Subject: Air-driven orbital sander for robot wrists

We sell robot tooling from a catalogue to integrators and small finishing shops. They want a random-orbital air sander that follows the surface by itself, because few can program force control. Please design one with a 125 mm pad, 5 mm orbit and 8 mm of float. We expect to sell 600 a year.

The robot sets the pressing force, 15 to 67 N in any attitude, and the tool should hold it within 10 N. Users will sand with the pad's edge, so allow 67 N at the rim with 30 N of drag. If the air is cut, the pad must draw back from the work, also when it hangs down. The tool works in sanding dust for two shifts a day, and our service bench must be able to change worn motor parts without disturbing the float.

With the float fully out, keep it within 130 mm from mounting face to work and inside a 145 mm circle, hoses aside. It may weigh 1.6 kg.

It bolts to our adapter for ISO 9409-1-50-4-M6 wrists: M5 screws on 50 x 32 mm, reaching 6 mm into the tool, two 5 mm dowels 32 mm apart across the long pitch, and a tongue 13 mm wide and 2 mm high along it. The arm has no spare wires. It brings oiled air at 0.6 MPa in an 8 mm tube, at most 0.3 m³/min, and dry air from a controlled regulator in a 6 mm tube, up to the same pressure.

Our stock pads weigh 100 g, are 10.5 mm thick, have a 5/16-24 UNF stud and may not exceed 12,000 rpm. The pad wrench has a 17 mm jaw and is 40 mm wide and 3 mm thick.

Making cost should stay near EUR 650, with EUR 15,000 for all tooling. We have CNC mills and lathes, grinders, a sheet laser, a press brake and printers, and regular suppliers for castings, mouldings, forgings, extrusions, springs, rubber, heat treatment and plating.

---

## What the pad's edge does to the float

The axial load is modest; the tilt is not. With 67 N on the rim, 62.5 mm out, and 30 N of drag about 96 mm below the middle of the guide at full stroke, the head tilts with 67 x 0.0625 + 30 x 0.096 = 7.1 N m. The orbit can carry the rim another 2.5 mm out, which makes it just under 7.3 N m.

The hardest case for the air is overhead work at full stroke: 67 N on the work, 10 N of moving weight, about 22 N of return spring and an estimated 5 N of friction, 104 N in all.

## Where to put the float

One way is a rigid sander under a separate compliance unit. The joint needs a second flange of about 12 mm. Added to the 118 mm that this tool takes when extended, it uses the whole 130 mm and adds 60 x 60 x 12 mm of aluminium, 0.12 kg, to the moving weight.

So the motor housing itself is the moving half. A cylinder block and a guide plate stay on the robot, and the housing hangs below them behind a 0.3 mm seam. The tool is 110 mm high closed.

## Pushing with a constant force

A preloaded spring cannot be reset by the robot, so air pushes. A rolling diaphragm has less friction than a seal, but needs some 5 mm of clamped rim on each side of an 18 mm piston. That is 28 mm, and the bores for the guide nuts leave 27.3 mm between them. I use a plunger in a low-friction U-cup.

At 18 mm the plunger has 254 mm² and gives 153 N at 0.6 MPa, against the 104 N needed. A 14 mm plunger would give 92 N and fail overhead. It is 6061-T6, hard anodised and polished where the seal runs. A spigot on the housing centres it.

Two springs of 0.8 mm wire lift the head when the air is vented. Each gives 0.23 N/mm and is pressed from 65 to 24 mm, so the pair gives 2 x 0.23 x 41 = 19 N closed. Over the stroke this rises by 3.7 N, or about 2 N either side of the mean.

## Guiding without jamming

Plain bushes 25 mm long would carry 7.3 N m as a couple of 292 N at each end. At a friction of 0.15 that resists sliding with 0.15 x 2 x 292 = 88 N, more than the whole sanding force. Rolling guides are needed.

Four bought size 8 ball splines bear 4 x 5.9 = 23.6 N m, three times the load. Their rods press 7.7 mm into the housing, in seats reamed 0.03 mm under size, and M3 set screws bear on flats. The nuts are bonded into the block while they ride on the rods, so they line themselves up and four bores need no jig grinding. An oiled felt ring under each nut wipes its rod.

Shoulder screws end the stroke. If the pad runs off an edge at 67 N, 67 x 0.008 = 0.54 J goes into two polyurethane buffers. An O-ring cushions closing.

## A motor meant to stay under 12,000 rpm

With no wires, the motor runs on air. A vane motor at the centre of the orbit drives the eccentric directly and needs no gears. The drag asks for 30 N x 2.5 mm = 0.075 N m; I estimate 0.26 N m at 5,500 rpm and 0.5 N m stalled.

A governor would add moving pieces to oil and keep clean. Instead, air enters through a fixed 2 mm jet. At 0.6 MPa even a perfect jet of that bore passes only about 0.26 m³/min of free air. As the motor speeds up, its pressure falls, and I expect 11,000 rpm free.

The 34.8 mm rotor stands 2.5 mm off the centre of a 40 mm bore, with 0.1 mm at the sealing line. Cylinder, end plates and rotor are 42CrMo4, ground where they seal or rub; cylinder and end plates are hardened first. Five phenolic vanes run in slots with 0.12 mm of play, so that they can swell. Grooves in both end plates lead air under the vanes for starting.

## Carrying and balancing an orbiting pad

At 11,000 rpm a 100 g pad on a 2.5 mm throw pulls 0.1 x 0.0025 x 1,152² = 330 N, about 18 mm below the middle of its bearing. That is 6 N m of tilt, so the spindle runs in a double-row bearing, 12 x 28 x 12 mm.

The counterweight is cut from the shaft and gives about 630 g mm. Two holes in the rotor take back about 100. The remaining 530 matches pad, spindle, bearing and eccentric head, and the two planes also hold down the rocking couple. The weight ends 0.2 mm above the wrench flats, so the wrench reaches them wherever the motor stops.

## Changing vanes without touching the float

Shaft, bearings, rotor, cylinder and end plates form a cartridge that slides into the housing from below. One lock ring, M52 x 0.75, clamps it. At 25 N m it presses with about 25 / (0.2 x 0.052) = 2.4 kN; 0.6 MPa over the whole bore would push the end plates apart with only 754 N. For service, the pad, the shroud's three screws and the ring come off, and the float stays assembled.

All ball bearings are sealed, and a steel disc turns 0.3 mm below the lower plate to keep dust off.

## Making 600 a year with little tooling

A die for the housing alone could use up the EUR 15,000, so block, plate and housing are milled from 6061-T6 and anodised. Ring and plunger are turned from the same alloy. The shroud is the exception: a thin cup 103 mm across wastes most of a bar when machined, and a straight-pull mould is simple. It is moulded in PA6, with 2 degrees of draft and no side cores. Pad, splines, bearings, seals, fittings and screws are bought.

## Two tubes, one of them moving

The dry line enters the fixed block at an M5 fitting. The motor line enters a G1/4 port on the moving housing, beside the silencer. A sliding air joint would keep that tube still, but would add another seal's friction to the float. The 8 mm tube therefore needs a free loop that follows 8 mm of travel.

## Building it

1. Build the motor cartridge on its shaft and push the spindle into the pocket.
2. Screw the plunger on the housing, lower the guide plate over it and press in the rods with their nuts.
3. Slide in the cartridge and tighten the lock ring.
4. Add springs, sleeves and stop screws.
5. Wet the nuts with retaining compound, lower the block, fit its four screws and run the float before the compound sets.
6. Fit the centre plug, fittings, shroud and pad.

## Check against the brief

- **Pad, orbit, float:** met, 125, 5 and 8 mm.
- **Height and circle:** met, 118 mm extended of 130, and 130 mm across with the orbit of 145.
- **Mass:** estimated 1.35 kg against 1.6; to be tested.
- **15 to 67 N in any attitude:** met, 104 N needed of 153; at 15 N with the pad down the air still gives 15 + 19 - 10 = 24 N.
- **Force within 10 N:** estimated 2 N from the springs and 5 N from friction; to be tested. The other 3 N must cover the motor tube and the regulator's error. Friction matters most at 15 N. A table in the manual gives the pressure for each force and attitude, and the robot's program sets it, 10 / 254 = 0.04 MPa higher overhead than on a wall and as much lower with the pad down; left at the wall's setting, the weight would bring the error to 2 + 5 + 10 = 17 N.
- **Edge sanding:** met at the guide, 7.3 N m against 23.6. The pad's plate should bend about 0.4 mm of the 1.5 mm under the shroud; that, and the life of the spindle and motor bearings under this load, are to be worked out and tested.
- **Drawing back:** 19 N lifts 10 N of weight and 5 N of friction. The 4 N left must also move the motor tube; to be tested. If it can't, the springs must be stiffer. The regulator must vent its line, as trapped air would hold the pad out.
- **Speed under 12,000 rpm:** to be tested at running in; a motor that exceeds it needs a smaller jet.
- **Air use:** met, at most 0.26 of 0.3 m³/min.
- **Adapter, tubes and pad stud:** met, with threads 7 mm deep for 6 mm of screw; the slot is 13.2 mm wide, as at 13 mm the tongue would have no play and could fight the dowels.
- **Wrench:** fits at nominal sizes, with only 0.2 mm above it; to be tested with real tolerances, once their sum from flats to weight is worked out.
- **Dust and two-shift duty:** to be tested.
- **Bench service:** met, the motor comes out from below with the float assembled.
- **Volume:** not shown. Stock machining and one mould suit it, but the machine hours for 600 a year have to be worked out.
- **Cost and tooling:** not costed. Milling from stock, the single mould, the bonded nuts and the bought splines serve them. Before release, all prices must be added up against EUR 650 and the tooling against EUR 15,000.

Other trade-offs: the balance suits a 100 g pad only.

The pad coasts when the air is cut and can tear the skin of anyone who reaches in. A quick stop is missed. Before release the shroud still needs a brake ring that leaves room for the wrench. Its lip has to be worked out: it must press on the pad across the 1.5 mm under the shroud, give way when the plate bends, take little from the motor and last in sanding dust. The time to standstill must then be measured for the lock on the cell's gate. The model below does not have this ring.

There is no dust extraction, though sanding dust harms the lungs and some of it burns. The catalogue would therefore have to make a suction hood at the work, with a collector built for burning dust where the work gives it off, a condition of use, like the pressure setting by attitude. Whether you agree to both is still to be asked, and they stay open until then.

design.py (build123d, millimetres) builds the pieces and their assembly, and ends with product, the parts list, where each made piece names the folder of its shop programs. Part 1 of 2:

FILE: design.py
"""Floating random-orbital air sander for a robot wrist: 125 mm pad, 5 mm orbit, 8 mm float."""

import math

from build123d import *


# ---- Outline of the three blocks
SIDE = 60
HALF = SIDE / 2
OVERHANG = 5  # the two fixed blocks and the port boss reach this much further on +x
CORNER = 2  # cut on the upright edges
BREAK = 0.4  # cut on the edges at the seams and on the mouths of seats
FINE_BREAK = 0.2  # on small holes, and where a seat has no length to spare
BLOCK_H = 25.5
PLATE_H = 10.2
HOUSING_H = 39.5
SEAM = 0.3  # between guide plate and motor housing, with the float closed
FRONT_MARK, LEFT_MARK = 0.5, 0.8  # depths of the 90 degree grooves that mark the tool axis
LABEL_L, LABEL_W, LABEL_T, LABEL_Z = 30, 10, 0.5, 12.5
LABEL_PLAY, LABEL_RECESS = 0.6, 0.7
TAP_DRILL = {3: 2.5, 4: 3.3, 5: 4.2}

# ---- Robot face of the cylinder block
BLOCK_CHAMFER = 1.5  # round its top and its underside
KEY_SLOT_W, KEY_SLOT_DEPTH = 13.2, 2.5  # the dowels locate, so the adapter's 13 mm tongue has play
MOUNT_X, MOUNT_Y = 25, 16
MOUNT_D, MOUNT_THREAD, MOUNT_DRILL = 5, 7, 8.2  # M5 for the wrist adapter
DOWEL_D, DOWEL_DEPTH = 5, 6  # H7 for ISO 2338 pins
TIE_XY = 22.25
TIE_D, TIE_L, TIE_CLEAR, TIE_BORE = 3, 16, 3.4, 6.5
TIE_GRIP = 9  # metal under the heads of the tie screws
PLUG_D, PLUG_PITCH, PLUG_L, PLUG_HEAD, PLUG_HEAD_H, PLUG_KEY, PLUG_MOUTH = 8, 1, 8, 13, 3, 5, 6.4
SEAL_RING_T = 1
PLUG_RECESS_D, PLUG_SUNK = 15, 0.2  # the plug's head lies under the slot's floor, clear of the adapter's tongue
PLUG_RECESS_DEPTH = KEY_SLOT_DEPTH + PLUG_SUNK + PLUG_HEAD_H + SEAL_RING_T
PLUG_BOSS_D, PLUG_BOSS_H = 13, 4.2  # hangs into the hollow plunger, so that all of the plug's thread bears

# ---- Float: plunger
STROKE = 8
PLUNGER_D, PLUNGER_L, PLUNGER_BORE, PLUNGER_FLOOR = 18, 17.5, 14, 6
PLUNGER_LEAD = (0.5, 1.4)  # 20 degree lead-in for the U-cup
PLUNGER_SCREW_D, PLUNGER_SCREW_L, PLUNGER_SCREW_CLEAR = 5, 12, 5.5
POST_D, POST_H = 20, 8  # the housing's post, which carries the plunger
PILOT_D, PILOT_H, PILOT_DEPTH, PILOT_FIT = 10, 2.5, 2.8, 0.03  # its spigot, which centres the plunger
CHAMBER_D, CHAMBER_DEPTH = 21, 16
CUP_D, CUP_H, CUP_WIPER, CUP_GROOVE = 24, 3.5, 1.5, 4  # U-cup 18 x 24 x 3.5 with a wiper lip below it
PLUNGER_WAY = 20.4  # bore of the guide plate
BUFFER_CORD, BUFFER_RECESS_D, BUFFER_RECESS_DEPTH = 2, 25, 1.65
FLOAT_PORT_X, FLOAT_PORT_Z = 14, 12
FLOAT_PORT_D, FLOAT_PORT_THREAD, FLOAT_PORT_DRILL = 5, 5.5, 7.5  # M5 air port
AIRWAY_D, AIRWAY_L, AIRWAY_X, AIRWAY_ANGLE = 2, 24, 15, 110  # drilled aslant through the port, past the spline nut to the chamber

# ---- Float: guide
# 67 N on the pad's rim and 30 N of drag at full stroke tilt the head with 7.1 N m; four size 8 ball splines bear 4 x 5.9 = 23.6.
ROD_X = 19.25  # in line with the set screws
ROD_Y, ROD_D, ROD_L, ROD_SEAT = 10, 8, 40, 7.7  # the rod's end stays past the loaded balls, which end 4 inside the nut
ROD_PRESS = 0.03  # the seat is reamed this much under size, H7, and stays tight on the thinnest h6 rod
ROD_CHAMFER, ROD_GROOVE_R, ROD_FLAT, ROD_FLAT_L = 0.6, 0.6, 0.3, 4
ROD_CLEAR, ROD_ROOM = 8.3, 22.2
ROD_DRILL, ROD_REAMED = 7.8, 7.2  # the reamer stops short of the seat's floor
NUT_D, NUT_L, NUT_CLEAR = 16, 25, 16.2
NUT_BOND = 0.06  # the nuts are bonded in the block while they ride on the rods, so the four line themselves up
WIPER_BORE, WIPER_T, WIPER_LIP, WIPER_LIP_D = 7.8, 1, 0.6, 9  # an oiled felt ring under each nut
NUT_DEPTH = WIPER_LIP + WIPER_T + NUT_L + 0.1 - PLATE_H
BREATHER_D = 5  # opens both seats of a side, so that the air above the rods passes out through the felts
LOCK_SCREW_D, LOCK_SCREW_DROP = 3, 4.8
LOCK_SCREW_L = HALF - ROD_Y - ROD_D / 2

# ---- Float: springs and stops
STOP_Y, STOP_D, STOP_L, STOP_THREAD_D, STOP_THREAD_L = 21, 5, 20, 4, 8  # shoulder screws
STOP_HEAD, STOP_HEAD_H, STOP_CLEAR = 9, 4, 5.5
STOP_BUFFER_D, STOP_BUFFER_T = 10, 3  # the 0.5 J of a run off the work at 67 N squeeze the two by a quarter
# Each spring gives 0.23 N/mm, 9.4 N closed and 11.2 N open, where the wire bears 740 MPa.
SPRING_D, SPRING_WIRE, SPRING_COILS, SPRING_FREE, SPRING_FITTED = 13, 0.8, 10, 65, 24
SPRING_POCKET_D, SPRING_FLOOR, SPRING_ROOM = 14, 2, 17.5
SLEEVE_D, SLEEVE_BORE, SLEEVE_CUP_D, SLEEVE_FLANGE = 11, 5.2, 9.3, 1.2  # guides and seats the spring, and backs the buffer
SLEEVE_END = SEAM + SPRING_FLOOR + STROKE + STOP_BUFFER_T  # above the motor housing
SLEEVE_FLOOR = STOP_L - SLEEVE_END
SLEEVE_L = SEAM + SPRING_FLOOR + SPRING_FITTED + SLEEVE_FLANGE - SLEEVE_END

# ---- Motor housing, lock ring and shroud
NECK_D, NECK_H, CONE_ANGLE = 57, 6, 35
BOSS_D, PORT_Y, PORT_DROP = 20, 16.5, 13
PORT_D, PORT_PITCH, PORT_THREAD, PORT_CORE, PORT_DEPTH = 13.16, 1.337, 9, 11.8, 11.1  # G1/4, ISO 228
DUCT_D, DUCT_DROP, DUCT_END = 7, 15.4, 14  # from each port into the motor bore
MOTOR_D, MOTOR_FIT, MOTOR_LEAD = 50, 0.02, 0.7
THREAD_LEAD = 0.5  # chamfer at the start of a male thread
# The ring's thread is short and fine, which leaves the lower end plate 3.7 of the motor bore.
RING_THREAD_D, RING_PITCH, RING_THREAD_H, RING_RELIEF, RING_CORD = 52, 0.75, 5.2, 1.5, 1  # M52 x 0.75
RING_MOUTH_D, RING_RELIEF_D, RING_BORE = 52.2, 50.5, 46
RING_D, RING_RIM_H, RING_FLARE_H, RING_EDGE, RING_GAP = 75, 8, 3.3, 0.5, 0.2
RING_HOLE_R, RING_WRENCH_D, RING_WRENCH_DEPTH = 30, 4, 5  # for a face wrench and the shroud's pegs
SHROUD_SCREW_D, SHROUD_SCREW_L, SHROUD_SCREW_CLEAR, SHROUD_THREAD, SHROUD_DRILL = 3, 8, 3.4, 7, 8
SHROUD_D, SHROUD_H, SHROUD_SHOULDER, SHROUD_ROUND = 103, 14.7, 11.5, 6
SHROUD_WALL, SHROUD_SEAT, SHROUD_BORE, SHROUD_DRAFT = 2.2, 11, 49, 2
WRENCH_SLOT_W, WRENCH_SLOT_H = 44, 3  # at the back, for a pad wrench up to 40 wide and 3 thick

# ---- Vane motor
MOTOR_BORE, MOTOR_OFFSET, MOTOR_L = 40, 2.5, 18
TIP_GAP, END_PLAY = 0.1, 0.06  # the fits of rotor, end plates and cylinder take 0.065 of the tip gap at worst
ROTOR_D = MOTOR_BORE - 2 * MOTOR_OFFSET - 2 * TIP_GAP
ROTOR_L = MOTOR_L - END_PLAY
VANES, VANE_T, VANE_W, VANE_L, VANE_PLAY, SLOT_ROOT = 5, 2, 9.3, 17.9, 0.12, 8  # the play in the slot lets the laminate swell
VANE_CORNER = 1.5  # lets the starting air under a vane that lies right in
KEY_W, KEY_L, KEY_DEPTH, KEYWAY_TO = 3, 10, 1.8, 7.4  # DIN 6885 A 3 x 3 x 10
PIN_D, PIN_L, PIN_R, PIN_CLEAR, PIN_PROUD = 3, 26, 20.8, 3.1, 2.5  # ISO 8752 spring pin through the cylinder
PIN_BELOW, PIN_ABOVE = 3, 4  # its blind holes in lower end plate and housing
INLET_ANGLE, INLET_Z = -42, 12.3  # angles from the sealing line on +x; it runs clockwise
INLET_D = 2  # metering jet: it passes 0.21 m3/min at most, which holds the free speed to 11,000 rpm
PORT_CUTTER_D, PORT_H, PORT_Z = 25, 7, 8  # the inlet pocket and exhaust slot are cut with one disc
POCKET_ANGLE, POCKET_R = INLET_ANGLE, 7  # where that disc stands for the inlet pocket
EXHAUST_FROM, EXHAUST_TO, EXHAUST_R = 50, 135, 29.5  # and its path for the exhaust slot
SIDE_GROOVE_D, SIDE_GROOVE_W, SIDE_GROOVE_Z, SIDE_CORD = 47.6, 2, 2.5, 1.5
END_BORE, LOWER_RELIEF_D, UPPER_RELIEF_D, BEARING_RELIEF = 12.2, 25, 19, 0.2
LOWER_LIP, LOWER_FLANGE, LOWER_HUB_D = 2, 6, 36
UPPER_LIP, UPPER_FLANGE, UPPER_HUB_D = 1.5, 2, 27
HUB_FILLET = 0.8  # against quench cracks at the root of each hub
START_R, START_W, START_DEPTH, START_FROM, START_TO = 9.2, 1.5, 0.4, -5, -95  # air under the vanes, alike in both end plates
START_FEED_FROM, START_FEED_R = -70, 18  # its feed is narrower than a vane and crosses it aslant
VENT_D, VENT_R, VENT_ANGLE, VENT_RECESS_D, VENT_RECESS = 1.5, 18.5, 110, 33, 0.5  # vents the top bearing
VENT_POCKET_D, VENT_POCKET_R, VENT_POCKET_DEPTH = 5, 17.5, 1  # leads from the recess to the vent
LOWER_BEARING = (12, 28, 8, 17.1)  # 6001: bore, outside, width, over the inner ring
UPPER_BEARING = (10, 22, 6, 13.8)  # 6900
SPINDLE_BEARING = (12, 28, 12, 16.6)
# The motor's bearings are C3. Their fits take 11 um from the lower one's 11 to 25, and 6 from the upper one's 8 to 23.
JOURNAL_FIT, PLATE_FIT, SEAT_FIT = 0.005, 0.01, 0.01  # tight: lower journal k5, end plates M6, spindle k6
TOP_FIT, ROTOR_FIT = 0.01, 0.02  # sliding: the upper bearing, which lifts off with its plate, and the rotor
SHIM_T, TOP_SHIM_T = 0.5, 0.2  # DIN 988; the top one is picked to fill the room under the circlip
STEP_GAP = 0.3  # the upper bearing stops on its plate, never on the shaft's step
COVER_D, COVER_BORE, COVER_T, COVER_GAP = 34, 12.2, 0.5, 0.3
CLIP_T, CLIP_SLOT, CLIP_EDGE, TOP_CLIP_D, SPINDLE_CLIP_D = 1, 1.1, 1.4, 9.6, 11.5  # DIN 471
BORE_CLIP_T, BORE_CLIP_SLOT, BORE_CLIP_EDGE, BORE_CLIP_D = 1.2, 1.3, 2.1, 29.4  # DIN 472

# ---- Orbital head and pad
THROW, THROW_ANGLE = 2.5, -60
HEAD_D, HEAD_RECESS_D, HEAD_ROOF = 33, 20, 3.1  # the recess clears the spindle's circlip
TIP_RECESS_D, TIP_ROOF = 13, 1.7  # and this one its tip
# Balance in two planes, for a 100 g pad and its disc: the counterweight, which ends above the wrench flats, and two holes in the rotor.
WEIGHT_D, WEIGHT_H, WEIGHT_FLAT, WEIGHT_FILLET = 45, 14.4, 2, 3.5
TRIM_D, TRIM_R = 6.5, 13
NOSE_D, NOSE_H, NOSE_FLATS, SPINDLE_NECK_D, SPINDLE_NECK_H = 20, 3, 17, 15, 3.5
STUD_D, STUD_PITCH, STUD_L, SPINDLE_THREAD = 7.94, 1.058, 11, 12  # 5/16-24 UNF
STUD_CORE, STUD_NECK_D, SPINDLE_DRILL = 6.9, 6.5, 15
STUD_FLANGE_D, STUD_FLANGE_H, STUD_COLLAR_D, STUD_COVER, STUD_RELIEF = 20, 2, 12, 2, 1.7
PAD_WASHER_D, PAD_WASHER_BORE, PAD_WASHER_T = 22, 8.2, 1
PAD_D, PAD_TOP_D, PAD_H, PAD_RIM, HOOK_T = 125, 112, 10.5, 1, 1
BACK_D, BACK_PROUD = 107, 0.5
BACK_T, BACK_HUB_D = 3.5, 26  # the plate thickens from its rim to its hub: 67 N on the rim bend it 0.4

# ---- Heights above the work face, with the float closed
Z_SPINDLE = PAD_H + PAD_WASHER_T
Z_SPINDLE_BEARING = Z_SPINDLE + NOSE_H + SPINDLE_NECK_H
Z_SPINDLE_CLIP = Z_SPINDLE_BEARING + SPINDLE_BEARING[2]
Z_SHAFT = 34.5  # top of the shaft's head
Z_LOWER_BEARING = Z_SHAFT + COVER_T + SHIM_T
Z_LOWER_PLATE = Z_SHAFT + COVER_T + COVER_GAP
Z_MOTOR = Z_LOWER_BEARING + LOWER_BEARING[2] + LOWER_LIP
Z_UPPER_PLATE = Z_MOTOR + MOTOR_L
Z_UPPER_BEARING = Z_UPPER_PLATE + UPPER_LIP
Z_TOP_SHIM = Z_UPPER_BEARING + UPPER_BEARING[2]
Z_RING = Z_MOTOR - LOWER_FLANGE - RING_THREAD_H - RING_FLARE_H - RING_RIM_H
Z_SHROUD = Z_RING - SHROUD_SEAT
Z_HOUSING = Z_RING + RING_RIM_H + RING_FLARE_H + RING_GAP
Z_FLOAT = Z_HOUSING + HOUSING_H
Z_PLATE = Z_FLOAT + SEAM
Z_BLOCK = Z_PLATE + PLATE_H
Z_TOP = Z_BLOCK + BLOCK_H


def polar(r, angle):
    return r * math.cos(math.radians(angle)), r * math.sin(math.radians(angle))


def four(x, y):
    return [(x, y), (-x, y), (-x, -y), (x, -y)]


def cut_corners(x0, x1):
    """Plan of a block from x0 to x1, anticlockwise."""
    return [(x0 + CORNER, -HALF), (x1 - CORNER, -HALF), (x1, CORNER - HALF), (x1, HALF - CORNER),
            (x1 - CORNER, HALF), (x0 + CORNER, HALF), (x0, HALF - CORNER), (x0, CORNER - HALF)]


# ---- Hole patterns
FIXED_PLAN, HOUSING_PLAN = cut_corners(-HALF, HALF + OVERHANG), cut_corners(-HALF, HALF)
MOUNTS, TIES, RODS = four(MOUNT_X, MOUNT_Y), four(TIE_XY, TIE_XY), four(ROD_X, ROD_Y)
DOWELS, STOPS = [(0, MOUNT_Y), (0, -MOUNT_Y)], [(0, STOP_Y), (0, -STOP_Y)]
BREATHERS = [(ROD_X, 0), (-ROD_X, 0)]
SHROUD_SCREWS = [polar(RING_HOLE_R, 90 + 120 * k) for k in range(3)]
WRENCH_HOLES = [(RING_HOLE_R, 0), (-RING_HOLE_R, 0)]
SLOT_ANGLES = [(k + 0.5) * 360 / VANES for k in range(VANES)]  # the keyway lies between two slots
TRIM_HOLES = [polar(TRIM_R, 180 + side * 180 / VANES) for side in (-1, 1)]  # between the slots, on the counterweight's side
START_FEED = [polar(START_R, START_FEED_FROM), polar(START_FEED_R, INLET_ANGLE)]

# ---- Turned sections, as (radius, height) in each piece's own frame
CONE_TOP_R = HALF * math.sqrt(2) + OVERHANG
NECK_PROFILE = [(NECK_D / 2 - BREAK, 0), (NECK_D / 2, BREAK), (NECK_D / 2, NECK_H),
                (CONE_TOP_R, NECK_H + (CONE_TOP_R - NECK_D / 2) * math.tan(math.radians(CONE_ANGLE)))]
MOTOR_SEAT = Z_UPPER_PLATE + UPPER_FLANGE - Z_HOUSING
THREAD_FROM, THREAD_TO, THREAD_RELIEF = RING_RELIEF, RING_THREAD_H, 1.2
HUB_ROOM_D, HUB_ROOM = UPPER_HUB_D + 1, Z_TOP_SHIM + 0.4 - Z_HOUSING
CLIP_ROOM_D, CLIP_ROOM = 17, HUB_ROOM + 2.6
HOUSING_BORE = [(RING_MOUTH_D / 2 + FINE_BREAK, 0), (RING_MOUTH_D / 2, FINE_BREAK), (RING_MOUTH_D / 2, THREAD_FROM), (RING_THREAD_D / 2, THREAD_FROM),
                (RING_THREAD_D / 2, THREAD_TO), (RING_MOUTH_D / 2, THREAD_TO), (RING_MOUTH_D / 2, THREAD_TO + THREAD_RELIEF),
                (MOTOR_D / 2 + BREAK, THREAD_TO + THREAD_RELIEF), (MOTOR_D / 2, THREAD_TO + THREAD_RELIEF + MOTOR_LEAD), (MOTOR_D / 2, MOTOR_SEAT),
                (VENT_RECESS_D / 2, MOTOR_SEAT), (VENT_RECESS_D / 2, MOTOR_SEAT + VENT_RECESS), (HUB_ROOM_D / 2, MOTOR_SEAT + VENT_RECESS)]
RING_SHOULDER = RING_RIM_H + RING_FLARE_H
RING_H = RING_SHOULDER + RING_THREAD_H
RING_FLARE = [(RING_D / 2, RING_RIM_H - RING_EDGE), (RING_D / 2 - RING_EDGE, RING_RIM_H + 0.2), (NECK_D / 2, RING_SHOULDER)]
LOWER_H = Z_MOTOR - Z_LOWER_PLATE
UPPER_H = UPPER_LIP + UPPER_BEARING[2]
MOTOR_R = (MOTOR_D - MOTOR_FIT) / 2
LOWER_SEAT_R, UPPER_SEAT_R = (LOWER_BEARING[1] - PLATE_FIT) / 2, (UPPER_BEARING[1] - PLATE_FIT) / 2
JOURNAL_H = Z_MOTOR - LOWER_LIP + 0.5 - Z_SHAFT  # the shaft's heights count from the top of its head
SHAFT_STEP = Z_UPPER_BEARING - STEP_GAP - Z_SHAFT
SHAFT_GROOVE = Z_TOP_SHIM + TOP_SHIM_T + CLIP_T - CLIP_SLOT - Z_SHAFT
SHAFT_END = SHAFT_GROOVE + CLIP_SLOT + CLIP_EDGE
KEY_Z = Z_MOTOR + MOTOR_L / 2 - Z_SHAFT
POCKET_TOP = Z_SPINDLE_CLIP - Z_SHAFT
POCKET_GROOVE = Z_SPINDLE_BEARING - BORE_CLIP_T - Z_SHAFT
HEAD_END = POCKET_GROOVE - BORE_CLIP_EDGE
SPINDLE_SEAT = NOSE_H + SPINDLE_NECK_H
SPINDLE_GROOVE = Z_SPINDLE_CLIP + CLIP_T - CLIP_SLOT - Z_SPINDLE
SPINDLE_END = SPINDLE_GROOVE + CLIP_SLOT + CLIP_EDGE
STUD_SEAT = STUD_FLANGE_H + STUD_COVER
BACK_H = STUD_SEAT + STUD_COVER
BACK_OUTLINE = [(0, 0), (BACK_HUB_D / 2, 0), (BACK_D / 2, BACK_H - BACK_T)]

UP = (Align.CENTER, Align.CENTER, Align.MIN)
DOWN = (Align.CENTER, Align.CENTER, Align.MAX)
FRONT, LEFT, RIGHT = Plane.XZ.offset(HALF), Plane.YZ.offset(-HALF), Plane.YZ.offset(HALF + OVERHANG)


def half_section(points):
    """A closed section beside the z axis, to be revolved."""
    with BuildSketch(Plane.XZ) as section:
        Polygon(*points, align=None)
    return section.sketch


def centre_marks(*faces):
    """Sections of the V grooves on the faces named."""
    with BuildSketch() as marks:
        if "front" in faces:
            with Locations((0, -HALF)):
                RegularPolygon(FRONT_MARK, 4)
        if "left" in faces:
            with Locations((-HALF, 0)):
                RegularPolygon(LEFT_MARK, 4)
    return marks.sketch


def rims(part, radius, z):
    """The circular edges of that radius at that height."""
    return [e for e in part.edges().filter_by(GeomType.CIRCLE) if abs(e.radius - radius) < 1e-4 and abs(e.arc_center.Z - z) < 1e-4]


# ---------------------------------------------------------------- fixed link

def make_cylinder_block():
    with BuildPart() as block:
        with BuildSketch():
            Polygon(*FIXED_PLAN, align=None)
        extrude(amount=BLOCK_H)
        chamfer(block.edges().group_by(Axis.Z)[0] + block.edges().group_by(Axis.Z)[-1], BLOCK_CHAMFER)
        extrude(centre_marks("front"), amount=BLOCK_H, mode=Mode.SUBTRACT)
        with BuildSketch(LEFT):  # recess for the label
            with Locations((0, LABEL_Z)):
                SlotOverall(LABEL_L + LABEL_PLAY, LABEL_W + LABEL_PLAY)
        extrude(amount=LABEL_RECESS, mode=Mode.SUBTRACT)
        with Locations((0, 0, BLOCK_H)):  # robot face
            Box(2 * SIDE, KEY_SLOT_W, KEY_SLOT_DEPTH, align=DOWN, mode=Mode.SUBTRACT)
            CounterBoreHole(PLUG_D / 2, PLUG_RECESS_D / 2, PLUG_RECESS_DEPTH)
            with Locations(*MOUNTS):
                CounterBoreHole(TAP_DRILL[MOUNT_D] / 2, MOUNT_D / 2, MOUNT_THREAD, MOUNT_DRILL)
            with Locations(*DOWELS):
                Hole(DOWEL_D / 2, DOWEL_DEPTH)
            with Locations(*TIES):
                CounterBoreHole(TIE_CLEAR / 2, TIE_BORE / 2, BLOCK_H - TIE_GRIP)
        chamfer(rims(block, MOUNT_D / 2, BLOCK_H), FINE_BREAK)  # mounting and dowel holes
        with BuildSketch():  # air chamber and seal groove
            Circle(CHAMBER_D / 2)
            Circle(PLUG_BOSS_D / 2, mode=Mode.SUBTRACT)
        extrude(amount=CHAMBER_DEPTH, mode=Mode.SUBTRACT)
        Hole(CHAMBER_D / 2, CHAMBER_DEPTH - PLUG_BOSS_H)
        Hole(CUP_D / 2, CUP_GROOVE)
        with Locations(*RODS):
            Hole((NUT_D + NUT_BOND) / 2, NUT_DEPTH)
            Hole(ROD_CLEAR / 2, ROD_ROOM)
        chamfer(rims(block, CUP_D / 2, 0) + rims(block, (NUT_D + NUT_BOND) / 2, 0), BREAK)
        with Locations(*BREATHERS):
            Hole(BREATHER_D / 2, NUT_DEPTH)
        with Locations(*STOPS):
            Hole(SPRING_POCKET_D / 2, SPRING_ROOM)
        with Locations(FRONT), Locations((FLOAT_PORT_X, FLOAT_PORT_Z)):
            CounterBoreHole(TAP_DRILL[FLOAT_PORT_D] / 2, FLOAT_PORT_D / 2, FLOAT_PORT_THREAD, FLOAT_PORT_DRILL)
        with Locations(Plane((AIRWAY_X, -HALF, FLOAT_PORT_Z), z_dir=(*polar(1, AIRWAY_ANGLE), 0))):
            Hole(AIRWAY_D / 2, AIRWAY_L)
    return block.part


def make_guide_plate():
    with BuildPart() as plate:
        with BuildSketch():
            Polygon(*FIXED_PLAN, align=None)
        extrude(amount=PLATE_H)
        chamfer(plate.edges().group_by(Axis.Z)[0] + plate.edges().group_by(Axis.Z)[-1], BREAK)
        extrude(centre_marks("front", "left"), amount=PLATE_H, mode=Mode.SUBTRACT)
        Hole(PLUNGER_WAY / 2)
        Hole(BUFFER_RECESS_D / 2, BUFFER_RECESS_DEPTH)
        with Locations((0, 0, PLATE_H)):
            with Locations(*RODS):
                CounterBoreHole(WIPER_LIP_D / 2, NUT_CLEAR / 2, PLATE_H - WIPER_LIP)
            with Locations(*STOPS):
                CounterBoreHole(STOP_CLEAR / 2, SPRING_POCKET_D / 2, PLATE_H - SPRING_FLOOR)
            with Locations(*TIES):
                Hole(TIE_D / 2)
        chamfer(rims(plate, NUT_CLEAR / 2, PLATE_H) + rims(plate, PLUNGER_WAY / 2, BUFFER_RECESS_DEPTH), BREAK)
    return plate.part


def make_label():
    with BuildPart() as label:
        with BuildSketch():
            SlotOverall(LABEL_L, LABEL_W)
        extrude(amount=LABEL_T)
    return label.part


def make_return_spring():
    with BuildPart() as spring:
        Cylinder(SPRING_D / 2, SPRING_FITTED, align=UP)
        Hole(SPRING_D / 2 - SPRING_WIRE)
    return spring.part


# ---------------------------------------------------------------- floating link

def make_motor_housing():
    with BuildPart() as housing:
        with BuildSketch():
            Polygon(*HOUSING_PLAN, align=None)
        extrude(amount=HOUSING_H)
        chamfer(housing.edges().group_by(Axis.Z)[-1], BREAK)
        extrude(centre_marks("front", "left"), amount=HOUSING_H, mode=Mode.SUBTRACT)
        revolve(half_section([*NECK_PROFILE, (CONE_TOP_R, 0)]), Axis.Z, mode=Mode.SUBTRACT)
        with BuildSketch(RIGHT):  # one boss for inlet and exhaust
            with Locations((0, HOUSING_H - PORT_DROP)):
                SlotCenterToCenter(2 * PORT_Y, BOSS_D)
        extrude(amount=-OVERHANG)
        with Locations((0, 0, HOUSING_H)):
            Cylinder(POST_D / 2, POST_H, align=UP)
            Cylinder((PILOT_D - PILOT_FIT) / 2, POST_H + PILOT_H, align=UP)
        chamfer([*housing.edges().group_by(Axis.Z)[-1], *rims(housing, POST_D / 2, HOUSING_H + POST_H)], BREAK)
        revolve(half_section([(0, 0), *HOUSING_BORE, (0, MOTOR_SEAT + VENT_RECESS)]), Axis.Z, mode=Mode.SUBTRACT)
        Hole(HUB_ROOM_D / 2, HUB_ROOM)
        Hole(CLIP_ROOM_D / 2, CLIP_ROOM)
        Hole(PLUNGER_SCREW_D / 2)
        with Locations((PIN_R, 0, MOTOR_SEAT)):  # clocks the motor
            Hole(PIN_CLEAR / 2, PIN_ABOVE)
        with Locations((*polar(VENT_POCKET_R, VENT_ANGLE), MOTOR_SEAT)):
            Hole(VENT_POCKET_D / 2, VENT_POCKET_DEPTH)
        with Locations((0, 0, HOUSING_H)):
            with Locations(*RODS):
                CounterBoreHole(ROD_DRILL / 2, (ROD_D - ROD_PRESS) / 2, ROD_REAMED, ROD_SEAT)
            with Locations(*STOPS):
                Hole(STOP_THREAD_D / 2, HOUSING_H - MOTOR_SEAT)
        chamfer(rims(housing, (ROD_D - ROD_PRESS) / 2, HOUSING_H), FINE_BREAK)
        with Locations(FRONT, Plane.XZ.offset(-HALF)):
            with Locations(*[(x, HOUSING_H - LOCK_SCREW_DROP) for x in (ROD_X, -ROD_X)]):
                Hole(LOCK_SCREW_D / 2, HALF - ROD_Y)
        with Locations(RIGHT):
            with Locations(*[(y, HOUSING_H - PORT_DROP) for y in (PORT_Y, -PORT_Y)]):
                CounterBoreHole(PORT_CORE / 2, PORT_D / 2, PORT_THREAD, PORT_DEPTH)
            with Locations(*[(y, HOUSING_H - DUCT_DROP) for y in (PORT_Y, -PORT_Y)]):
                Hole(DUCT_D / 2, HALF + OVERHANG - DUCT_END)
    return housing.part


def make_lock_ring():
    bore, rim, thread, relief = RING_BORE / 2, RING_D / 2, RING_THREAD_D / 2, RING_RELIEF_D / 2
    with BuildPart() as ring:
        revolve(half_section([(bore, 0), (rim, 0), *RING_FLARE, (relief, RING_SHOULDER),
                              (relief, RING_SHOULDER + RING_RELIEF), (thread, RING_SHOULDER + RING_RELIEF), (thread, RING_H), (bore, RING_H)]), Axis.Z)
        chamfer(rims(ring, thread, RING_H), THREAD_LEAD)
        chamfer(rims(ring, rim, 0) + rims(ring, bore, 0), BREAK)
        with Locations(*SHROUD_SCREWS):
            CounterBoreHole(TAP_DRILL[SHROUD_SCREW_D] / 2, SHROUD_SCREW_D / 2, SHROUD_THREAD, SHROUD_DRILL)
        with Locations(*WRENCH_HOLES):
            Hole(RING_WRENCH_D / 2, RING_WRENCH_DEPTH)
    return ring.part


def shroud_section(wall=0):
    """The shroud's outside filled down to its rim, or with a wall the room within it."""
    lean = math.tan(math.radians(SHROUD_DRAFT))
    skirt, seat = SHROUD_D / 2 - wall, RING_D / 2 + 0.1 + wall
    with BuildSketch(Plane.XZ) as section:
        Polygon((0, 0), (skirt, 0), (skirt - lean * SHROUD_SHOULDER, SHROUD_SHOULDER - 0.8 * wall),
                (seat + lean * (SHROUD_H - SHROUD_SEAT), SHROUD_H - 1.25 * wall), (seat, SHROUD_SEAT - wall), (0, SHROUD_SEAT - wall), align=None)
        fillet(section.vertices().sort_by(Axis.X)[-2], SHROUD_ROUND - wall)
        if wall:  # the inside corner under the crown
            fillet(section.vertices().sort_by(Axis.Y)[-1], wall / 4)
        else:  # the corner of the lock ring's seat
            fillet(section.vertices().sort_by(Axis.X)[2], 1.5 * BREAK)
    return section.sketch


def wrench_slot():
    with BuildSketch(Plane.XZ) as slot:
        Trapezoid(WRENCH_SLOT_W, WRENCH_SLOT_H, 75, align=(Align.CENTER, Align.MIN))
    return slot.sketch


def make_shroud():
    with BuildPart() as shroud:
        revolve(shroud_section(), Axis.Z)
        revolve(shroud_section(SHROUD_WALL), Axis.Z, mode=Mode.SUBTRACT)
        Hole(SHROUD_BORE / 2)
        with Locations(*SHROUD_SCREWS):
            Hole(SHROUD_SCREW_CLEAR / 2)
        with Locations((0, 0, SHROUD_SEAT)), Locations(*WRENCH_HOLES):  # locating pegs
            Cone(RING_WRENCH_D / 2 - 0.15, RING_WRENCH_D / 2 - 0.35, SHROUD_WALL, align=UP)
        extrude(wrench_slot(), amount=-SHROUD_D, mode=Mode.SUBTRACT)
    return shroud.part


def make_plunger():
    with BuildPart() as plunger:
        revolve(half_section([(0, 0), (PLUNGER_D / 2, 0), (PLUNGER_D / 2, PLUNGER_L - PLUNGER_LEAD[1]),
                              (PLUNGER_D / 2 - PLUNGER_LEAD[0], PLUNGER_L), (0, PLUNGER_L)]), Axis.Z)
        Hole(PILOT_D / 2, PILOT_DEPTH)
        chamfer(rims(plunger, PLUNGER_D / 2, 0) + rims(plunger, PILOT_D / 2, 0), BREAK)
        with Locations((0, 0, PLUNGER_L)):
            CounterBoreHole(PLUNGER_SCREW_CLEAR / 2, PLUNGER_BORE / 2, PLUNGER_L - PLUNGER_FLOOR)
    return plunger.part


def make_stop_sleeve():
    with BuildPart() as sleeve:
        Cylinder(SLEEVE_D / 2, SLEEVE_L, align=UP)
        chamfer(rims(sleeve, SLEEVE_D / 2, 0), BREAK)
        with Locations((0, 0, SLEEVE_L)):
            Cylinder(SPRING_D / 2, SLEEVE_FLANGE, align=DOWN)
            CounterBoreHole(SLEEVE_BORE / 2, SLEEVE_CUP_D / 2, SLEEVE_L - SLEEVE_FLOOR)
    return sleeve.part


# ---------------------------------------------------------------- vane motor

def make_motor_cylinder():
    with BuildPart() as cylinder:
        Cylinder(MOTOR_R, MOTOR_L, align=UP)
        chamfer(cylinder.edges().filter_by(GeomType.CIRCLE), BREAK)
        with BuildSketch(Plane.XY.offset(SIDE_GROOVE_Z)):
            Circle(MOTOR_D)
            Circle(SIDE_GROOVE_D / 2, mode=Mode.SUBTRACT)
        extrude(amount=SIDE_GROOVE_W, mode=Mode.SUBTRACT)
        with Locations((-MOTOR_OFFSET, 0)):
            Hole(MOTOR_BORE / 2)
        with Locations((PIN_R, 0)):
            Hole(PIN_D / 2)
        with BuildSketch(Plane.XY.offset(PORT_Z)):  # inlet pocket and exhaust slot
            with Locations(polar(POCKET_R, POCKET_ANGLE)):
                Circle(PORT_CUTTER_D / 2)
            SlotArc(CenterArc((0, 0), EXHAUST_R, EXHAUST_FROM, EXHAUST_TO - EXHAUST_FROM, mode=Mode.PRIVATE), PORT_CUTTER_D)
        extrude(amount=PORT_H, mode=Mode.SUBTRACT)
        with BuildSketch(Plane((0, 0, INLET_Z), z_dir=(*polar(1, INLET_ANGLE), 0))):
            Circle(INLET_D / 2)
        extrude(amount=MOTOR_D, mode=Mode.SUBTRACT)
    return cylinder.part


def start_groove():
    """Leads inlet air under the vanes. It is cut in both end plates, so that the air pushes the rotor against neither."""
    with BuildSketch() as groove:
        SlotArc(CenterArc((0, 0), START_R, START_TO, START_FROM - START_TO, mode=Mode.PRIVATE), START_W)
        SlotArc(Line(*START_FEED, mode=Mode.PRIVATE), START_W)
    return groove.sketch


def make_lower_end_plate():
    seat, depth = LOWER_SEAT_R, LOWER_H - LOWER_LIP
    with BuildPart() as plate:
        Cylinder(LOWER_HUB_D / 2, LOWER_H, align=UP)
        with Locations((0, 0, LOWER_H)):
            Cylinder(MOTOR_R, LOWER_FLANGE, align=DOWN)
        Hole(seat, depth)
        Hole(LOWER_RELIEF_D / 2, depth + BEARING_RELIEF)  # only the outer ring bears
        Hole(END_BORE / 2)
        chamfer(rims(plate, seat, 0), BREAK)
        chamfer(rims(plate, MOTOR_R, LOWER_H), FINE_BREAK)
        fillet(rims(plate, LOWER_HUB_D / 2, LOWER_H - LOWER_FLANGE), HUB_FILLET)
        with Locations((PIN_R, 0, LOWER_H)):
            Hole(PIN_CLEAR / 2, PIN_BELOW)
        with BuildSketch(Plane.XY.offset(LOWER_H)):
            add(start_groove())
        extrude(amount=-START_DEPTH, mode=Mode.SUBTRACT)
    return plate.part


def make_upper_end_plate():
    seat = UPPER_SEAT_R
    with BuildPart() as plate:
        Cylinder(MOTOR_R, UPPER_FLANGE, align=UP)
        Cylinder(UPPER_HUB_D / 2, UPPER_H, align=UP)
        with Locations((0, 0, UPPER_H)):
            Hole(seat, UPPER_BEARING[2])
            Hole(UPPER_RELIEF_D / 2, UPPER_BEARING[2] + BEARING_RELIEF)  # only the outer ring bears
        Hole(END_BORE / 2)
        chamfer(rims(plate, seat, UPPER_H) + rims(plate, UPPER_HUB_D / 2, UPPER_H) + rims(plate, MOTOR_R, UPPER_FLANGE), BREAK)
        fillet(rims(plate, UPPER_HUB_D / 2, UPPER_FLANGE), HUB_FILLET)
        with Locations((PIN_R, 0)):
            Hole(PIN_CLEAR / 2)
        with Locations(polar(VENT_R, VENT_ANGLE)):
            Hole(VENT_D / 2)
        with BuildSketch():
            add(start_groove())
        extrude(amount=START_DEPTH, mode=Mode.SUBTRACT)
    return plate.part


def make_rotor():
    with BuildPart() as rotor:
        with BuildSketch():
            Circle(ROTOR_D / 2)
            Circle(LOWER_BEARING[0] / 2, mode=Mode.SUBTRACT)
        extrude(amount=ROTOR_L)
        chamfer(rims(rotor, LOWER_BEARING[0] / 2, 0), BREAK)
        with BuildSketch():
            Rectangle(KEYWAY_TO, KEY_W, align=(Align.MIN, Align.CENTER))
            with PolarLocations(SLOT_ROOT, VANES, SLOT_ANGLES[0]):
                Rectangle(ROTOR_D / 2, VANE_T + VANE_PLAY, align=(Align.MIN, Align.CENTER))
        extrude(amount=ROTOR_L, mode=Mode.SUBTRACT)
        with Locations(*TRIM_HOLES):
            Hole(TRIM_D / 2)
    return rotor.part


def make_vane():
    """Its origin is the centre of the round tip, which points along +x."""
    with BuildPart() as vane:
        with BuildSketch():
            Rectangle(VANE_W - VANE_T / 2, VANE_T, align=(Align.MAX, Align.CENTER))
            Circle(VANE_T / 2)
        extrude(amount=VANE_L)
        chamfer(vane.edges().filter_by(Axis.Y).group_by(Axis.X)[0], VANE_CORNER)
    return vane.part


def vane_reach(angle):
    """From the rotor's axis to the centre of a vane's tip, where the vane lies on the bore."""
    along, across = polar(MOTOR_OFFSET, angle)
    return math.sqrt((MOTOR_BORE / 2 - VANE_T / 2 - 0.01) ** 2 - across ** 2) - along


# ---------------------------------------------------------------- orbital head

def make_balancer_shaft():
    """The throw and the keyway lie on +x, the counterweight on -x."""
    pocket, journal, top = SPINDLE_BEARING[1] / 2, (LOWER_BEARING[0] + JOURNAL_FIT) / 2, (UPPER_BEARING[0] - TOP_FIT) / 2
    rotor_seat = (LOWER_BEARING[0] - ROTOR_FIT) / 2
    with BuildPart() as shaft:
        revolve(half_section([(0, 0), (journal, 0), (journal, JOURNAL_H), (rotor_seat, JOURNAL_H), (rotor_seat, SHAFT_STEP), (top, SHAFT_STEP),
                              (top, SHAFT_GROOVE), (TOP_CLIP_D / 2, SHAFT_GROOVE), (TOP_CLIP_D / 2, SHAFT_GROOVE + CLIP_SLOT),
                              (top, SHAFT_GROOVE + CLIP_SLOT), (top, SHAFT_END), (0, SHAFT_END)]), Axis.Z)
        chamfer(rims(shaft, top, SHAFT_END), BREAK)
        with BuildSketch(Plane.XY.offset(HEAD_END)) as plan:  # counterweight
            Circle(WEIGHT_D / 2)
            with Locations((-WEIGHT_FLAT, 0)):
                Rectangle(WEIGHT_D, WEIGHT_D + 1, align=(Align.MIN, Align.CENTER), mode=Mode.SUBTRACT)
            with Locations((THROW, 0)):
                Circle(HEAD_D / 2)
            fillet([v for v in plan.vertices() if abs(v.X + WEIGHT_FLAT) < 1e-6 and abs(v.Y) < HEAD_D / 2], WEIGHT_FILLET)
        extrude(amount=WEIGHT_H)
        with Locations((THROW, 0)):  # eccentric head with the spindle's pocket
            Cylinder(HEAD_D / 2, -HEAD_END - WEIGHT_H, rotation=(0, 0, 180), align=DOWN)
            with Locations((0, 0, HEAD_END)):
                Hole(pocket, POCKET_TOP - HEAD_END)
                Cylinder(HEAD_RECESS_D / 2, -HEAD_END - HEAD_ROOF, align=UP, mode=Mode.SUBTRACT)
                Cylinder(TIP_RECESS_D / 2, -HEAD_END - TIP_ROOF, align=UP, mode=Mode.SUBTRACT)
            with Locations((0, 0, POCKET_GROOVE)):
                Cylinder(BORE_CLIP_D / 2, BORE_CLIP_SLOT, align=UP, mode=Mode.SUBTRACT)
        chamfer(rims(shaft, pocket, HEAD_END), BREAK)
        with BuildSketch(Plane.YZ.offset(LOWER_BEARING[0] / 2 - KEY_DEPTH)):
            with Locations((0, KEY_Z)):
                SlotOverall(KEY_L, KEY_W, rotation=90)
        extrude(amount=KEY_W, mode=Mode.SUBTRACT)
    return shaft.part


def make_dust_cover():
    with BuildPart() as cover:
        Cylinder(COVER_D / 2, COVER_T, align=UP)
        Hole(COVER_BORE / 2)
    return cover.part


def make_spindle():
    seat = (SPINDLE_BEARING[0] + SEAT_FIT) / 2
    with BuildPart() as spindle:
        revolve(half_section([(0, 0), (NOSE_D / 2, 0), (NOSE_D / 2, NOSE_H), (SPINDLE_NECK_D / 2, NOSE_H), (SPINDLE_NECK_D / 2, SPINDLE_SEAT),
                              (seat, SPINDLE_SEAT), (seat, SPINDLE_GROOVE), (SPINDLE_CLIP_D / 2, SPINDLE_GROOVE),
                              (SPINDLE_CLIP_D / 2, SPINDLE_GROOVE + CLIP_SLOT), (seat, SPINDLE_GROOVE + CLIP_SLOT), (seat, SPINDLE_END), (0, SPINDLE_END)]), Axis.Z)
        chamfer(rims(spindle, seat, SPINDLE_END) + rims(spindle, NOSE_D / 2, 0), BREAK)
        Box(2 * NOSE_D, NOSE_FLATS, SPINDLE_END, align=UP, mode=Mode.INTERSECT)  # flats for the pad wrench
        Hole(STUD_D / 2, SPINDLE_THREAD)
        Hole(STUD_CORE / 2, SPINDLE_DRILL)
    return spindle.part


# ---------------------------------------------------------------- backing pad, bought complete

def make_pad_stud():
    neck, thread = STUD_NECK_D / 2, STUD_D / 2
    with BuildPart() as stud:
        revolve(half_section([(0, 0), (STUD_FLANGE_D / 2, 0), (STUD_FLANGE_D / 2, STUD_FLANGE_H), (STUD_COLLAR_D / 2, STUD_FLANGE_H),
                              (STUD_COLLAR_D / 2, STUD_SEAT), (neck, STUD_SEAT), (neck, STUD_SEAT + STUD_RELIEF), (thread, STUD_SEAT + STUD_RELIEF),
                              (thread, STUD_SEAT + STUD_L), (0, STUD_SEAT + STUD_L)]), Axis.Z)
        chamfer(rims(stud, thread, STUD_SEAT + STUD_L), THREAD_LEAD)
    return stud.part


def make_pad_plate():
    with BuildPart() as plate:
        revolve(half_section([*BACK_OUTLINE, (BACK_D / 2, BACK_H), (0, BACK_H)]), Axis.Z)
        fillet(rims(plate, BACK_D / 2, BACK_H), BACK_PROUD)
        with Locations((0, 0, STUD_COVER)):
            Cylinder(STUD_FLANGE_D / 2, STUD_FLANGE_H, align=UP, mode=Mode.SUBTRACT)
            Cylinder(STUD_COLLAR_D / 2, STUD_SEAT, align=UP, mode=Mode.SUBTRACT)
    return plate.part


def make_pad_cushion():
    top, under_plate = PAD_H - BACK_PROUD - HOOK_T, PAD_H - BACK_H - HOOK_T
    with BuildPart() as cushion:
        revolve(half_section([(0, 0), (PAD_D / 2, 0), (PAD_D / 2, PAD_RIM), (PAD_TOP_D / 2, top), (BACK_D / 2, top),
                              *[(r, z + under_plate) for r, z in reversed(BACK_OUTLINE)]]), Axis.Z)
        fillet(rims(cushion, PAD_TOP_D / 2, top) + rims(cushion, PAD_D / 2, PAD_RIM), PAD_RIM)
    return cushion.part


def make_hook_face():
    with BuildPart() as face:
        Cylinder(PAD_D / 2, HOOK_T, align=UP)
    return face.part


# ---------------------------------------------------------------- bought parts

def make_flat_ring(bore, outside, thickness):
    with BuildPart() as ring:
        Cylinder(outside / 2, thickness, align=UP)
        Hole(bore / 2)
    return ring.part


def make_inner_ring(bore, outside, width, over):
    with BuildPart() as ring:
        Cylinder(over / 2, width, align=UP)
        Hole(bore / 2)
        chamfer(rims(ring, bore / 2, 0) + rims(ring, bore / 2, width), 0.3)
    return ring.part


def make_outer_ring(bore, outside, width, over):
    """With the balls and the seals, which lie a little inside its faces."""
    with BuildPart() as ring:
        Cylinder(outside / 2, width, align=UP)
        chamfer(ring.edges().filter_by(GeomType.CIRCLE), 0.3)
        Hole(over / 2 + 0.3)
        with Locations((0, 0, 0), (0, 0, width)):
            Hole(outside / 2 - 1.5, 0.2)
    return ring.part


def make_o_ring(bore, cord):
    with BuildPart() as ring:
        Torus((bore + cord) / 2, cord / 2)
    return ring.part


def make_u_cup():
    r, w, h = PLUNGER_D / 2, (CUP_D - PLUNGER_D) / 2, CUP_H
    lips = [(r + w - 0.2, 0), (r + w - 0.1, 0.4 * h), (r + w + 0.25, 0.85 * h), (r + w - 0.2, h), (r + 0.7 * w, h),
            (r + 0.5 * w, 0.5 * h), (r + 0.3 * w, h), (r + 0.2, h), (r - 0.25, 0.85 * h), (r + 0.1, 0.4 * h)]
    wiper = [(r + 0.2, 0), (r - 0.1, -CUP_WIPER), (r + 0.3, -CUP_WIPER), (r + w / 3, 0)]
    with BuildPart() as seal:
        revolve(half_section(lips + wiper), Axis.Z)
    return seal.part


def make_guide_rod():
    """The shaft of a ball spline, with a plain end to be pressed in and a flat for the set screw on -y."""
    with BuildPart() as rod:
        Cylinder(ROD_D / 2, ROD_L, align=UP)
        chamfer(rod.edges().filter_by(GeomType.CIRCLE), ROD_CHAMFER)
        with Locations(*[(side * ROD_D / 2, 0, ROD_SEAT) for side in (-1, 1)]):  # raceways
            Cylinder(ROD_GROOVE_R, ROD_L, align=UP, mode=Mode.SUBTRACT)
        with Locations((0, ROD_FLAT - ROD_D / 2, ROD_SEAT - LOCK_SCREW_DROP)):
            Box(ROD_D, ROD_D, ROD_FLAT_L, align=(Align.CENTER, Align.MAX, Align.CENTER), mode=Mode.SUBTRACT)
    return rod.part


def make_spline_nut():
    with BuildPart() as nut:
        Cylinder(NUT_D / 2, NUT_L, align=UP)
        chamfer(nut.edges().filter_by(GeomType.CIRCLE), 0.5)
        with BuildSketch(Plane.XZ.offset(NUT_D / 2)):  # keyway, unused here
            with Locations((0, NUT_L / 2)):
                SlotOverall(10.5, 2.5, rotation=90)
        extrude(amount=-1.2, mode=Mode.SUBTRACT)
        Hole(0.4 * NUT_D, 0.3)  # end seal
        Hole(ROD_D / 2 + 0.02)
    return nut.part


def make_socket_screw(d, length, head, head_h, key, socket, mouth=0):
    with BuildPart() as screw:
        Cylinder(head / 2, head_h, align=UP)
        chamfer(screw.edges().group_by(Axis.Z)[-1], 0.08 * head_h)
        Cylinder(d / 2, length, align=DOWN)
        chamfer(screw.edges().group_by(Axis.Z)[0], 0.12 * d)
        with BuildSketch(Plane.XY.offset(head_h)):
            RegularPolygon(key / 2, 6, major_radius=False)
        extrude(amount=-socket, mode=Mode.SUBTRACT)
        if mouth:  # countersunk socket
            with Locations((0, 0, head_h)):
                Cone(0, mouth / 2, mouth / 2, align=DOWN, mode=Mode.SUBTRACT)
    return screw.part


def make_button_screw():
    with BuildPart() as screw:
        with BuildSketch(Plane.XZ):
            with BuildLine():
                Polyline((1.15, 1.65), (0, 1.65), (0, 0), (2.85, 0), (2.85, 0.25))
                RadiusArc((2.85, 0.25), (1.15, 1.65), -3.5)
            make_face()
        revolve(axis=Axis.Z)
        Cylinder(SHROUD_SCREW_D / 2, SHROUD_SCREW_L, align=DOWN)
        chamfer(screw.edges().group_by(Axis.Z)[0], 0.36)
        with BuildSketch(Plane.XY.offset(1.65)):
            RegularPolygon(1, 6, major_radius=False)
        extrude(amount=-1.1, mode=Mode.SUBTRACT)
    return screw.part


def make_set_screw(d, length):
    with BuildPart() as screw:
        Cylinder(d / 2, length, align=DOWN)
        chamfer(screw.edges().group_by(Axis.Z)[0], 0.12 * d)
        with BuildSketch():
            RegularPolygon(d / 4, 6, major_radius=False)
        extrude(amount=-d / 2, mode=Mode.SUBTRACT)
    return screw.part


def make_stop_screw():
    with BuildPart() as screw:
        revolve(half_section([(0, -STOP_THREAD_L), (STOP_THREAD_D / 2, -STOP_THREAD_L), (STOP_THREAD_D / 2, -2), (1.5, -2), (1.5, 0), (STOP_D / 2, 0),
                              (STOP_D / 2, STOP_L), (STOP_HEAD / 2, STOP_L), (STOP_HEAD / 2, STOP_L + STOP_HEAD_H), (0, STOP_L + STOP_HEAD_H)]), Axis.Z)
        chamfer(screw.edges().group_by(Axis.Z)[0] + screw.edges().group_by(Axis.Z)[-1], 0.4)
        with BuildSketch(Plane.XY.offset(STOP_L + STOP_HEAD_H)):
            RegularPolygon(1.25, 6, major_radius=False)
        extrude(amount=-2, mode=Mode.SUBTRACT)
    return screw.part


def make_spring_pin():
    with BuildPart() as pin:
        Cylinder(PIN_D / 2, PIN_L, align=UP)
        chamfer(pin.edges().filter_by(GeomType.CIRCLE), 0.3)
        Hole(0.3 * PIN_D)
        Box(0.12 * PIN_D, PIN_D, PIN_L, align=(Align.CENTER, Align.MAX, Align.MIN), mode=Mode.SUBTRACT)
    return pin.part


def make_key():
    with BuildPart() as key:
        with BuildSketch():
            SlotOverall(KEY_L, KEY_W)
        extrude(amount=KEY_W)
        chamfer(key.edges().group_by(Axis.Z)[0] + key.edges().group_by(Axis.Z)[-1], 0.2)
    return key.part


def make_shaft_circlip(groove, hole, gap):
    inner, back, lug = groove / 2, 1.8, 3.3
    across = gap / 2 + hole
    with BuildPart() as ring:
        with BuildSketch() as flat:
            with Locations((0, 0.2 * back)):
                Circle(inner + 0.8 * back)
            with Locations((-across, -0.6 * inner), (across, -0.6 * inner)):
                Rectangle(2 * hole, inner + lug, align=(Align.CENTER, Align.MAX))
            Circle(inner + lug, mode=Mode.INTERSECT)
            Circle(inner, mode=Mode.SUBTRACT)
            Rectangle(gap, inner + 2 * lug, align=(Align.CENTER, Align.MAX), mode=Mode.SUBTRACT)
            fillet(flat.vertices(), 0.15 * back)
            down = math.sqrt((inner + lug - hole) ** 2 - across ** 2)
            with Locations((-across, -down), (across, -down)):
                Circle(hole / 2, mode=Mode.SUBTRACT)
        extrude(amount=CLIP_T)
    return ring.part

def make_bore_circlip():
    outer, back, lug, hole, gap = BORE_CLIP_D / 2, 2.9, 4.8, 2, 5.4
    reach, across = outer - lug + hole, gap / 2 + hole
    turn = math.asin(across / reach)
    with BuildPart() as ring:
        with BuildSketch() as flat:
            Circle(outer + back)
            with Locations((0, -0.2 * back)):
                Circle(outer - 0.8 * back, mode=Mode.SUBTRACT)
            with Locations(Rot(Z=math.degrees(turn))), Locations((-gap / 4, -outer)):
                Rectangle(2 * hole + gap / 2, 2 * lug)
            mirror(about=Plane.YZ)
            Circle(outer, mode=Mode.INTERSECT)
            Rectangle(gap, 2 * outer, align=(Align.CENTER, Align.MAX), mode=Mode.SUBTRACT)
            fillet(flat.vertices(), 0.2 * back)
            with Locations(*[(side * across, -reach * math.cos(turn)) for side in (-1, 1)]):
                Circle(hole / 2, mode=Mode.SUBTRACT)
        extrude(amount=BORE_CLIP_T)
    return ring.part


# Push-in fittings: tube, thread, thread length, narrowest bore, body, its height, collar, height over all
FLOAT_FITTING = (6, FLOAT_PORT_D, 4, 2.5, 9.6, 12.6, 10.5, 15.3)
MOTOR_FITTING = (8, PORT_D, 7, 6, 15, 10.5, 14, 15.5)
FITTING_HEX, FITTING_HEX_FROM, FITTING_HEX_TO, FITTING_NECK_D = 10, 2.5, 11.5, 7.5


def make_fitting_body(tube, thread, thread_l, bore, body, body_h, collar, height, hexagon=False):
    with BuildPart() as fitting:
        if hexagon:
            with BuildSketch(Plane.XY.offset(FITTING_HEX_FROM)):
                RegularPolygon(FITTING_HEX / 2, 6, major_radius=False)
            extrude(amount=FITTING_HEX_TO - FITTING_HEX_FROM)
            revolve(half_section([(0, FITTING_HEX_FROM), (body / 2, FITTING_HEX_FROM), (body / 2 + 2, FITTING_HEX_FROM + 1), (body / 2 + 2, FITTING_HEX_TO - 1),
                                  (body / 2, FITTING_HEX_TO), (0, FITTING_HEX_TO)]), Axis.Z, mode=Mode.INTERSECT)
            Cylinder(FITTING_NECK_D / 2, FITTING_HEX_FROM, align=UP)
        with Locations((0, 0, body_h)):
            Cylinder(body / 2, body_h - FITTING_HEX_FROM * hexagon, align=DOWN)
        chamfer(fitting.edges().group_by(Axis.Z)[-1], 0.4)
        Cylinder(thread / 2, thread_l, align=DOWN)
        chamfer(fitting.edges().group_by(Axis.Z)[0], 0.5)
        with Locations((0, 0, body_h)):
            CounterBoreHole(bore / 2, tube / 2 + 0.1, body_h - 1 - FITTING_HEX_FROM * hexagon)
            Hole(tube / 2 + 1, 7)  # room for the collar's sleeve
        with Locations((0, 0, body_h - 5)):  # and for its barb
            Cylinder(tube / 2 + 1.35, 2, align=DOWN, mode=Mode.SUBTRACT)
        if not hexagon:  # a round one is driven by a key in its bore
            with BuildSketch(Plane.XY.offset(body_h)):
                RegularPolygon(bore / 2 + 0.03, 6, major_radius=False)
            extrude(amount=-body_h - thread_l, mode=Mode.SUBTRACT)
    return fitting.part


def make_fitting_collar(tube, thread, thread_l, bore, body, body_h, collar, height):
    with BuildPart() as sleeve:
        with Locations((0, 0, height)):
            Cylinder(collar / 2, 1.8, align=DOWN)
            fillet(sleeve.edges().filter_by(GeomType.CIRCLE), 0.5)
            Cylinder(tube / 2 + 0.95, height - body_h + 6, align=DOWN)
        with Locations((0, 0, body_h - 5)):  # barb
            Cone(tube / 2 + 0.9, tube / 2 + 1.3, 1, align=DOWN)
        with Locations((0, 0, height)):
            CounterSinkHole(tube / 2 + 0.1, tube / 2 + 0.4)
    return sleeve.part


def make_silencer_body():
    with BuildPart() as body:
        with BuildSketch():
            RegularPolygon(8, 6, major_radius=False)
        extrude(amount=4)
        Cylinder(PORT_D / 2, 7, align=DOWN)
        chamfer(body.edges().group_by(Axis.Z)[0], 0.7)
        with Locations((0, 0, 4)):
            CounterBoreHole(4.5, 7, 2)
    return body.part


def make_silencer_cup():
    with BuildPart() as cup:  # porous bronze
        Cone(7, 6, 10, align=UP)
        fillet(cup.edges().group_by(Axis.Z)[-1], 2)
        Hole(4.5, 8)
    return cup.part


if __name__ == "__main__":
    def at(z, xy=(0, 0)):
        return Location((*xy, z))

    def on_shaft(z):
        return Location((0, 0, z), (0, 0, THROW_ANGLE))

    def on_spindle(z):
        return Location((*polar(THROW, THROW_ANGLE), z), (0, 0, THROW_ANGLE))

    def on_rod(z, xy):
        return Location((*xy, z), (0, 0, 180 * (xy[1] > 0)))

    def on_face(point, normal):
        return Plane(point, x_dir=(abs(normal[1]), abs(normal[0]), 0), z_dir=normal).location

    def copies(name, count):
        return [f"{name}-{k + 1}" for k in range(count)]

    def rings(name):
        return [f"{name} inner ring-1", f"{name} outer ring-1"]

    def put(names, way=None, travel=None):
        step = {"put": [names] if isinstance(names, str) else names}
        return {**step, "from": way, "travel": travel} if way else step

    def male(d, pitch, z0, z1):
        return [{"male": True, "d": d, "pitch": pitch, "from": [0, 0, z0], "to": [0, 0, z1]}]

    def sealed_bearing(number, sizes, grams, kind="ball"):
        return {"bought": f"{kind} bearing {number}, {sizes[0]} x {sizes[1]} x {sizes[2]}, sealed and greased", "material": "bearing steel", "finish": "ground steel", "grams": grams}

    ABOVE, BELOW = [0, 0, 1], [0, 0, -1]
    vane_angles = [THROW_ANGLE + angle for angle in SLOT_ANGLES]
    pad_xy = polar(THROW, THROW_ANGLE)
    float_port = on_face((FLOAT_PORT_X, -HALF, Z_BLOCK + FLOAT_PORT_Z), (0, -1, 0))
    inlet = on_face((HALF + OVERHANG, -PORT_Y, Z_FLOAT - PORT_DROP), (1, 0, 0))
    exhaust = on_face((HALF + OVERHANG, PORT_Y, Z_FLOAT - PORT_DROP), (1, 0, 0))
    z_plunger_floor = Z_FLOAT + POST_H + PLUNGER_FLOOR
    z_spring, z_sleeve, z_wiper = Z_PLATE + SPRING_FLOOR, Z_FLOAT + SLEEVE_END, Z_PLATE + WIPER_LIP

    rod, nut, spring, stop_screw, vane = make_guide_rod(), make_spline_nut(), make_return_spring(), make_stop_screw(), make_vane()
    tie_screw, lock_screw = make_socket_screw(TIE_D, TIE_L, 5.5, 3, 2.5, 1.65), make_set_screw(LOCK_SCREW_D, LOCK_SCREW_L)
    shroud_screw, stop_sleeve = make_button_screw(), make_stop_sleeve()
    wiper, stop_buffer = make_flat_ring(WIPER_BORE, NUT_D, WIPER_T), make_flat_ring(STOP_D, STOP_BUFFER_D, STOP_BUFFER_T)

    assembly = Compound(children=[
        at(Z_BLOCK) * make_cylinder_block(),  # Cylinder block-1
        at(Z_PLATE) * make_guide_plate(),  # Guide plate-1
        *[at(Z_BLOCK + TIE_GRIP, xy) * tie_screw for xy in TIES],  # Tie screw
        *[at(z_wiper, xy) * wiper for xy in RODS],  # Rod wiper
        *[on_rod(z_wiper + WIPER_T, xy) * nut for xy in RODS],  # Spline nut
        at(Z_BLOCK) * make_u_cup(),  # Plunger seal-1
        *[at(z_spring, xy) * spring for xy in STOPS],  # Return spring
        at(Z_TOP - PLUG_RECESS_DEPTH) * make_flat_ring(8.2, 12, SEAL_RING_T),  # Centre sealing ring-1
        at(Z_TOP - PLUG_RECESS_DEPTH + SEAL_RING_T) * make_socket_screw(PLUG_D, PLUG_L, PLUG_HEAD, PLUG_HEAD_H, PLUG_KEY, 4, PLUG_MOUTH),  # Centre plug-1
        float_port * make_fitting_body(*FLOAT_FITTING, hexagon=True),  # Float fitting-1
        float_port * make_fitting_collar(*FLOAT_FITTING),  # Float fitting collar-1
        on_face((LABEL_RECESS - HALF, 0, Z_BLOCK + LABEL_Z), (-1, 0, 0)) * make_label(),  # Label-1
        at(Z_HOUSING) * make_motor_housing(),  # Motor housing-1
        *[on_rod(Z_FLOAT - ROD_SEAT, xy) * rod for xy in RODS],  # Guide rod
        *[on_face((x, math.copysign(HALF - ROD_FLAT, y), Z_FLOAT - LOCK_SCREW_DROP), (0, math.copysign(1, y), 0)) * lock_screw for x, y in RODS],  # Rod set screw
        *[at(Z_FLOAT, xy) * stop_screw for xy in STOPS],  # Stop screw
        *[at(z_sleeve, xy) * stop_sleeve for xy in STOPS],  # Stop sleeve
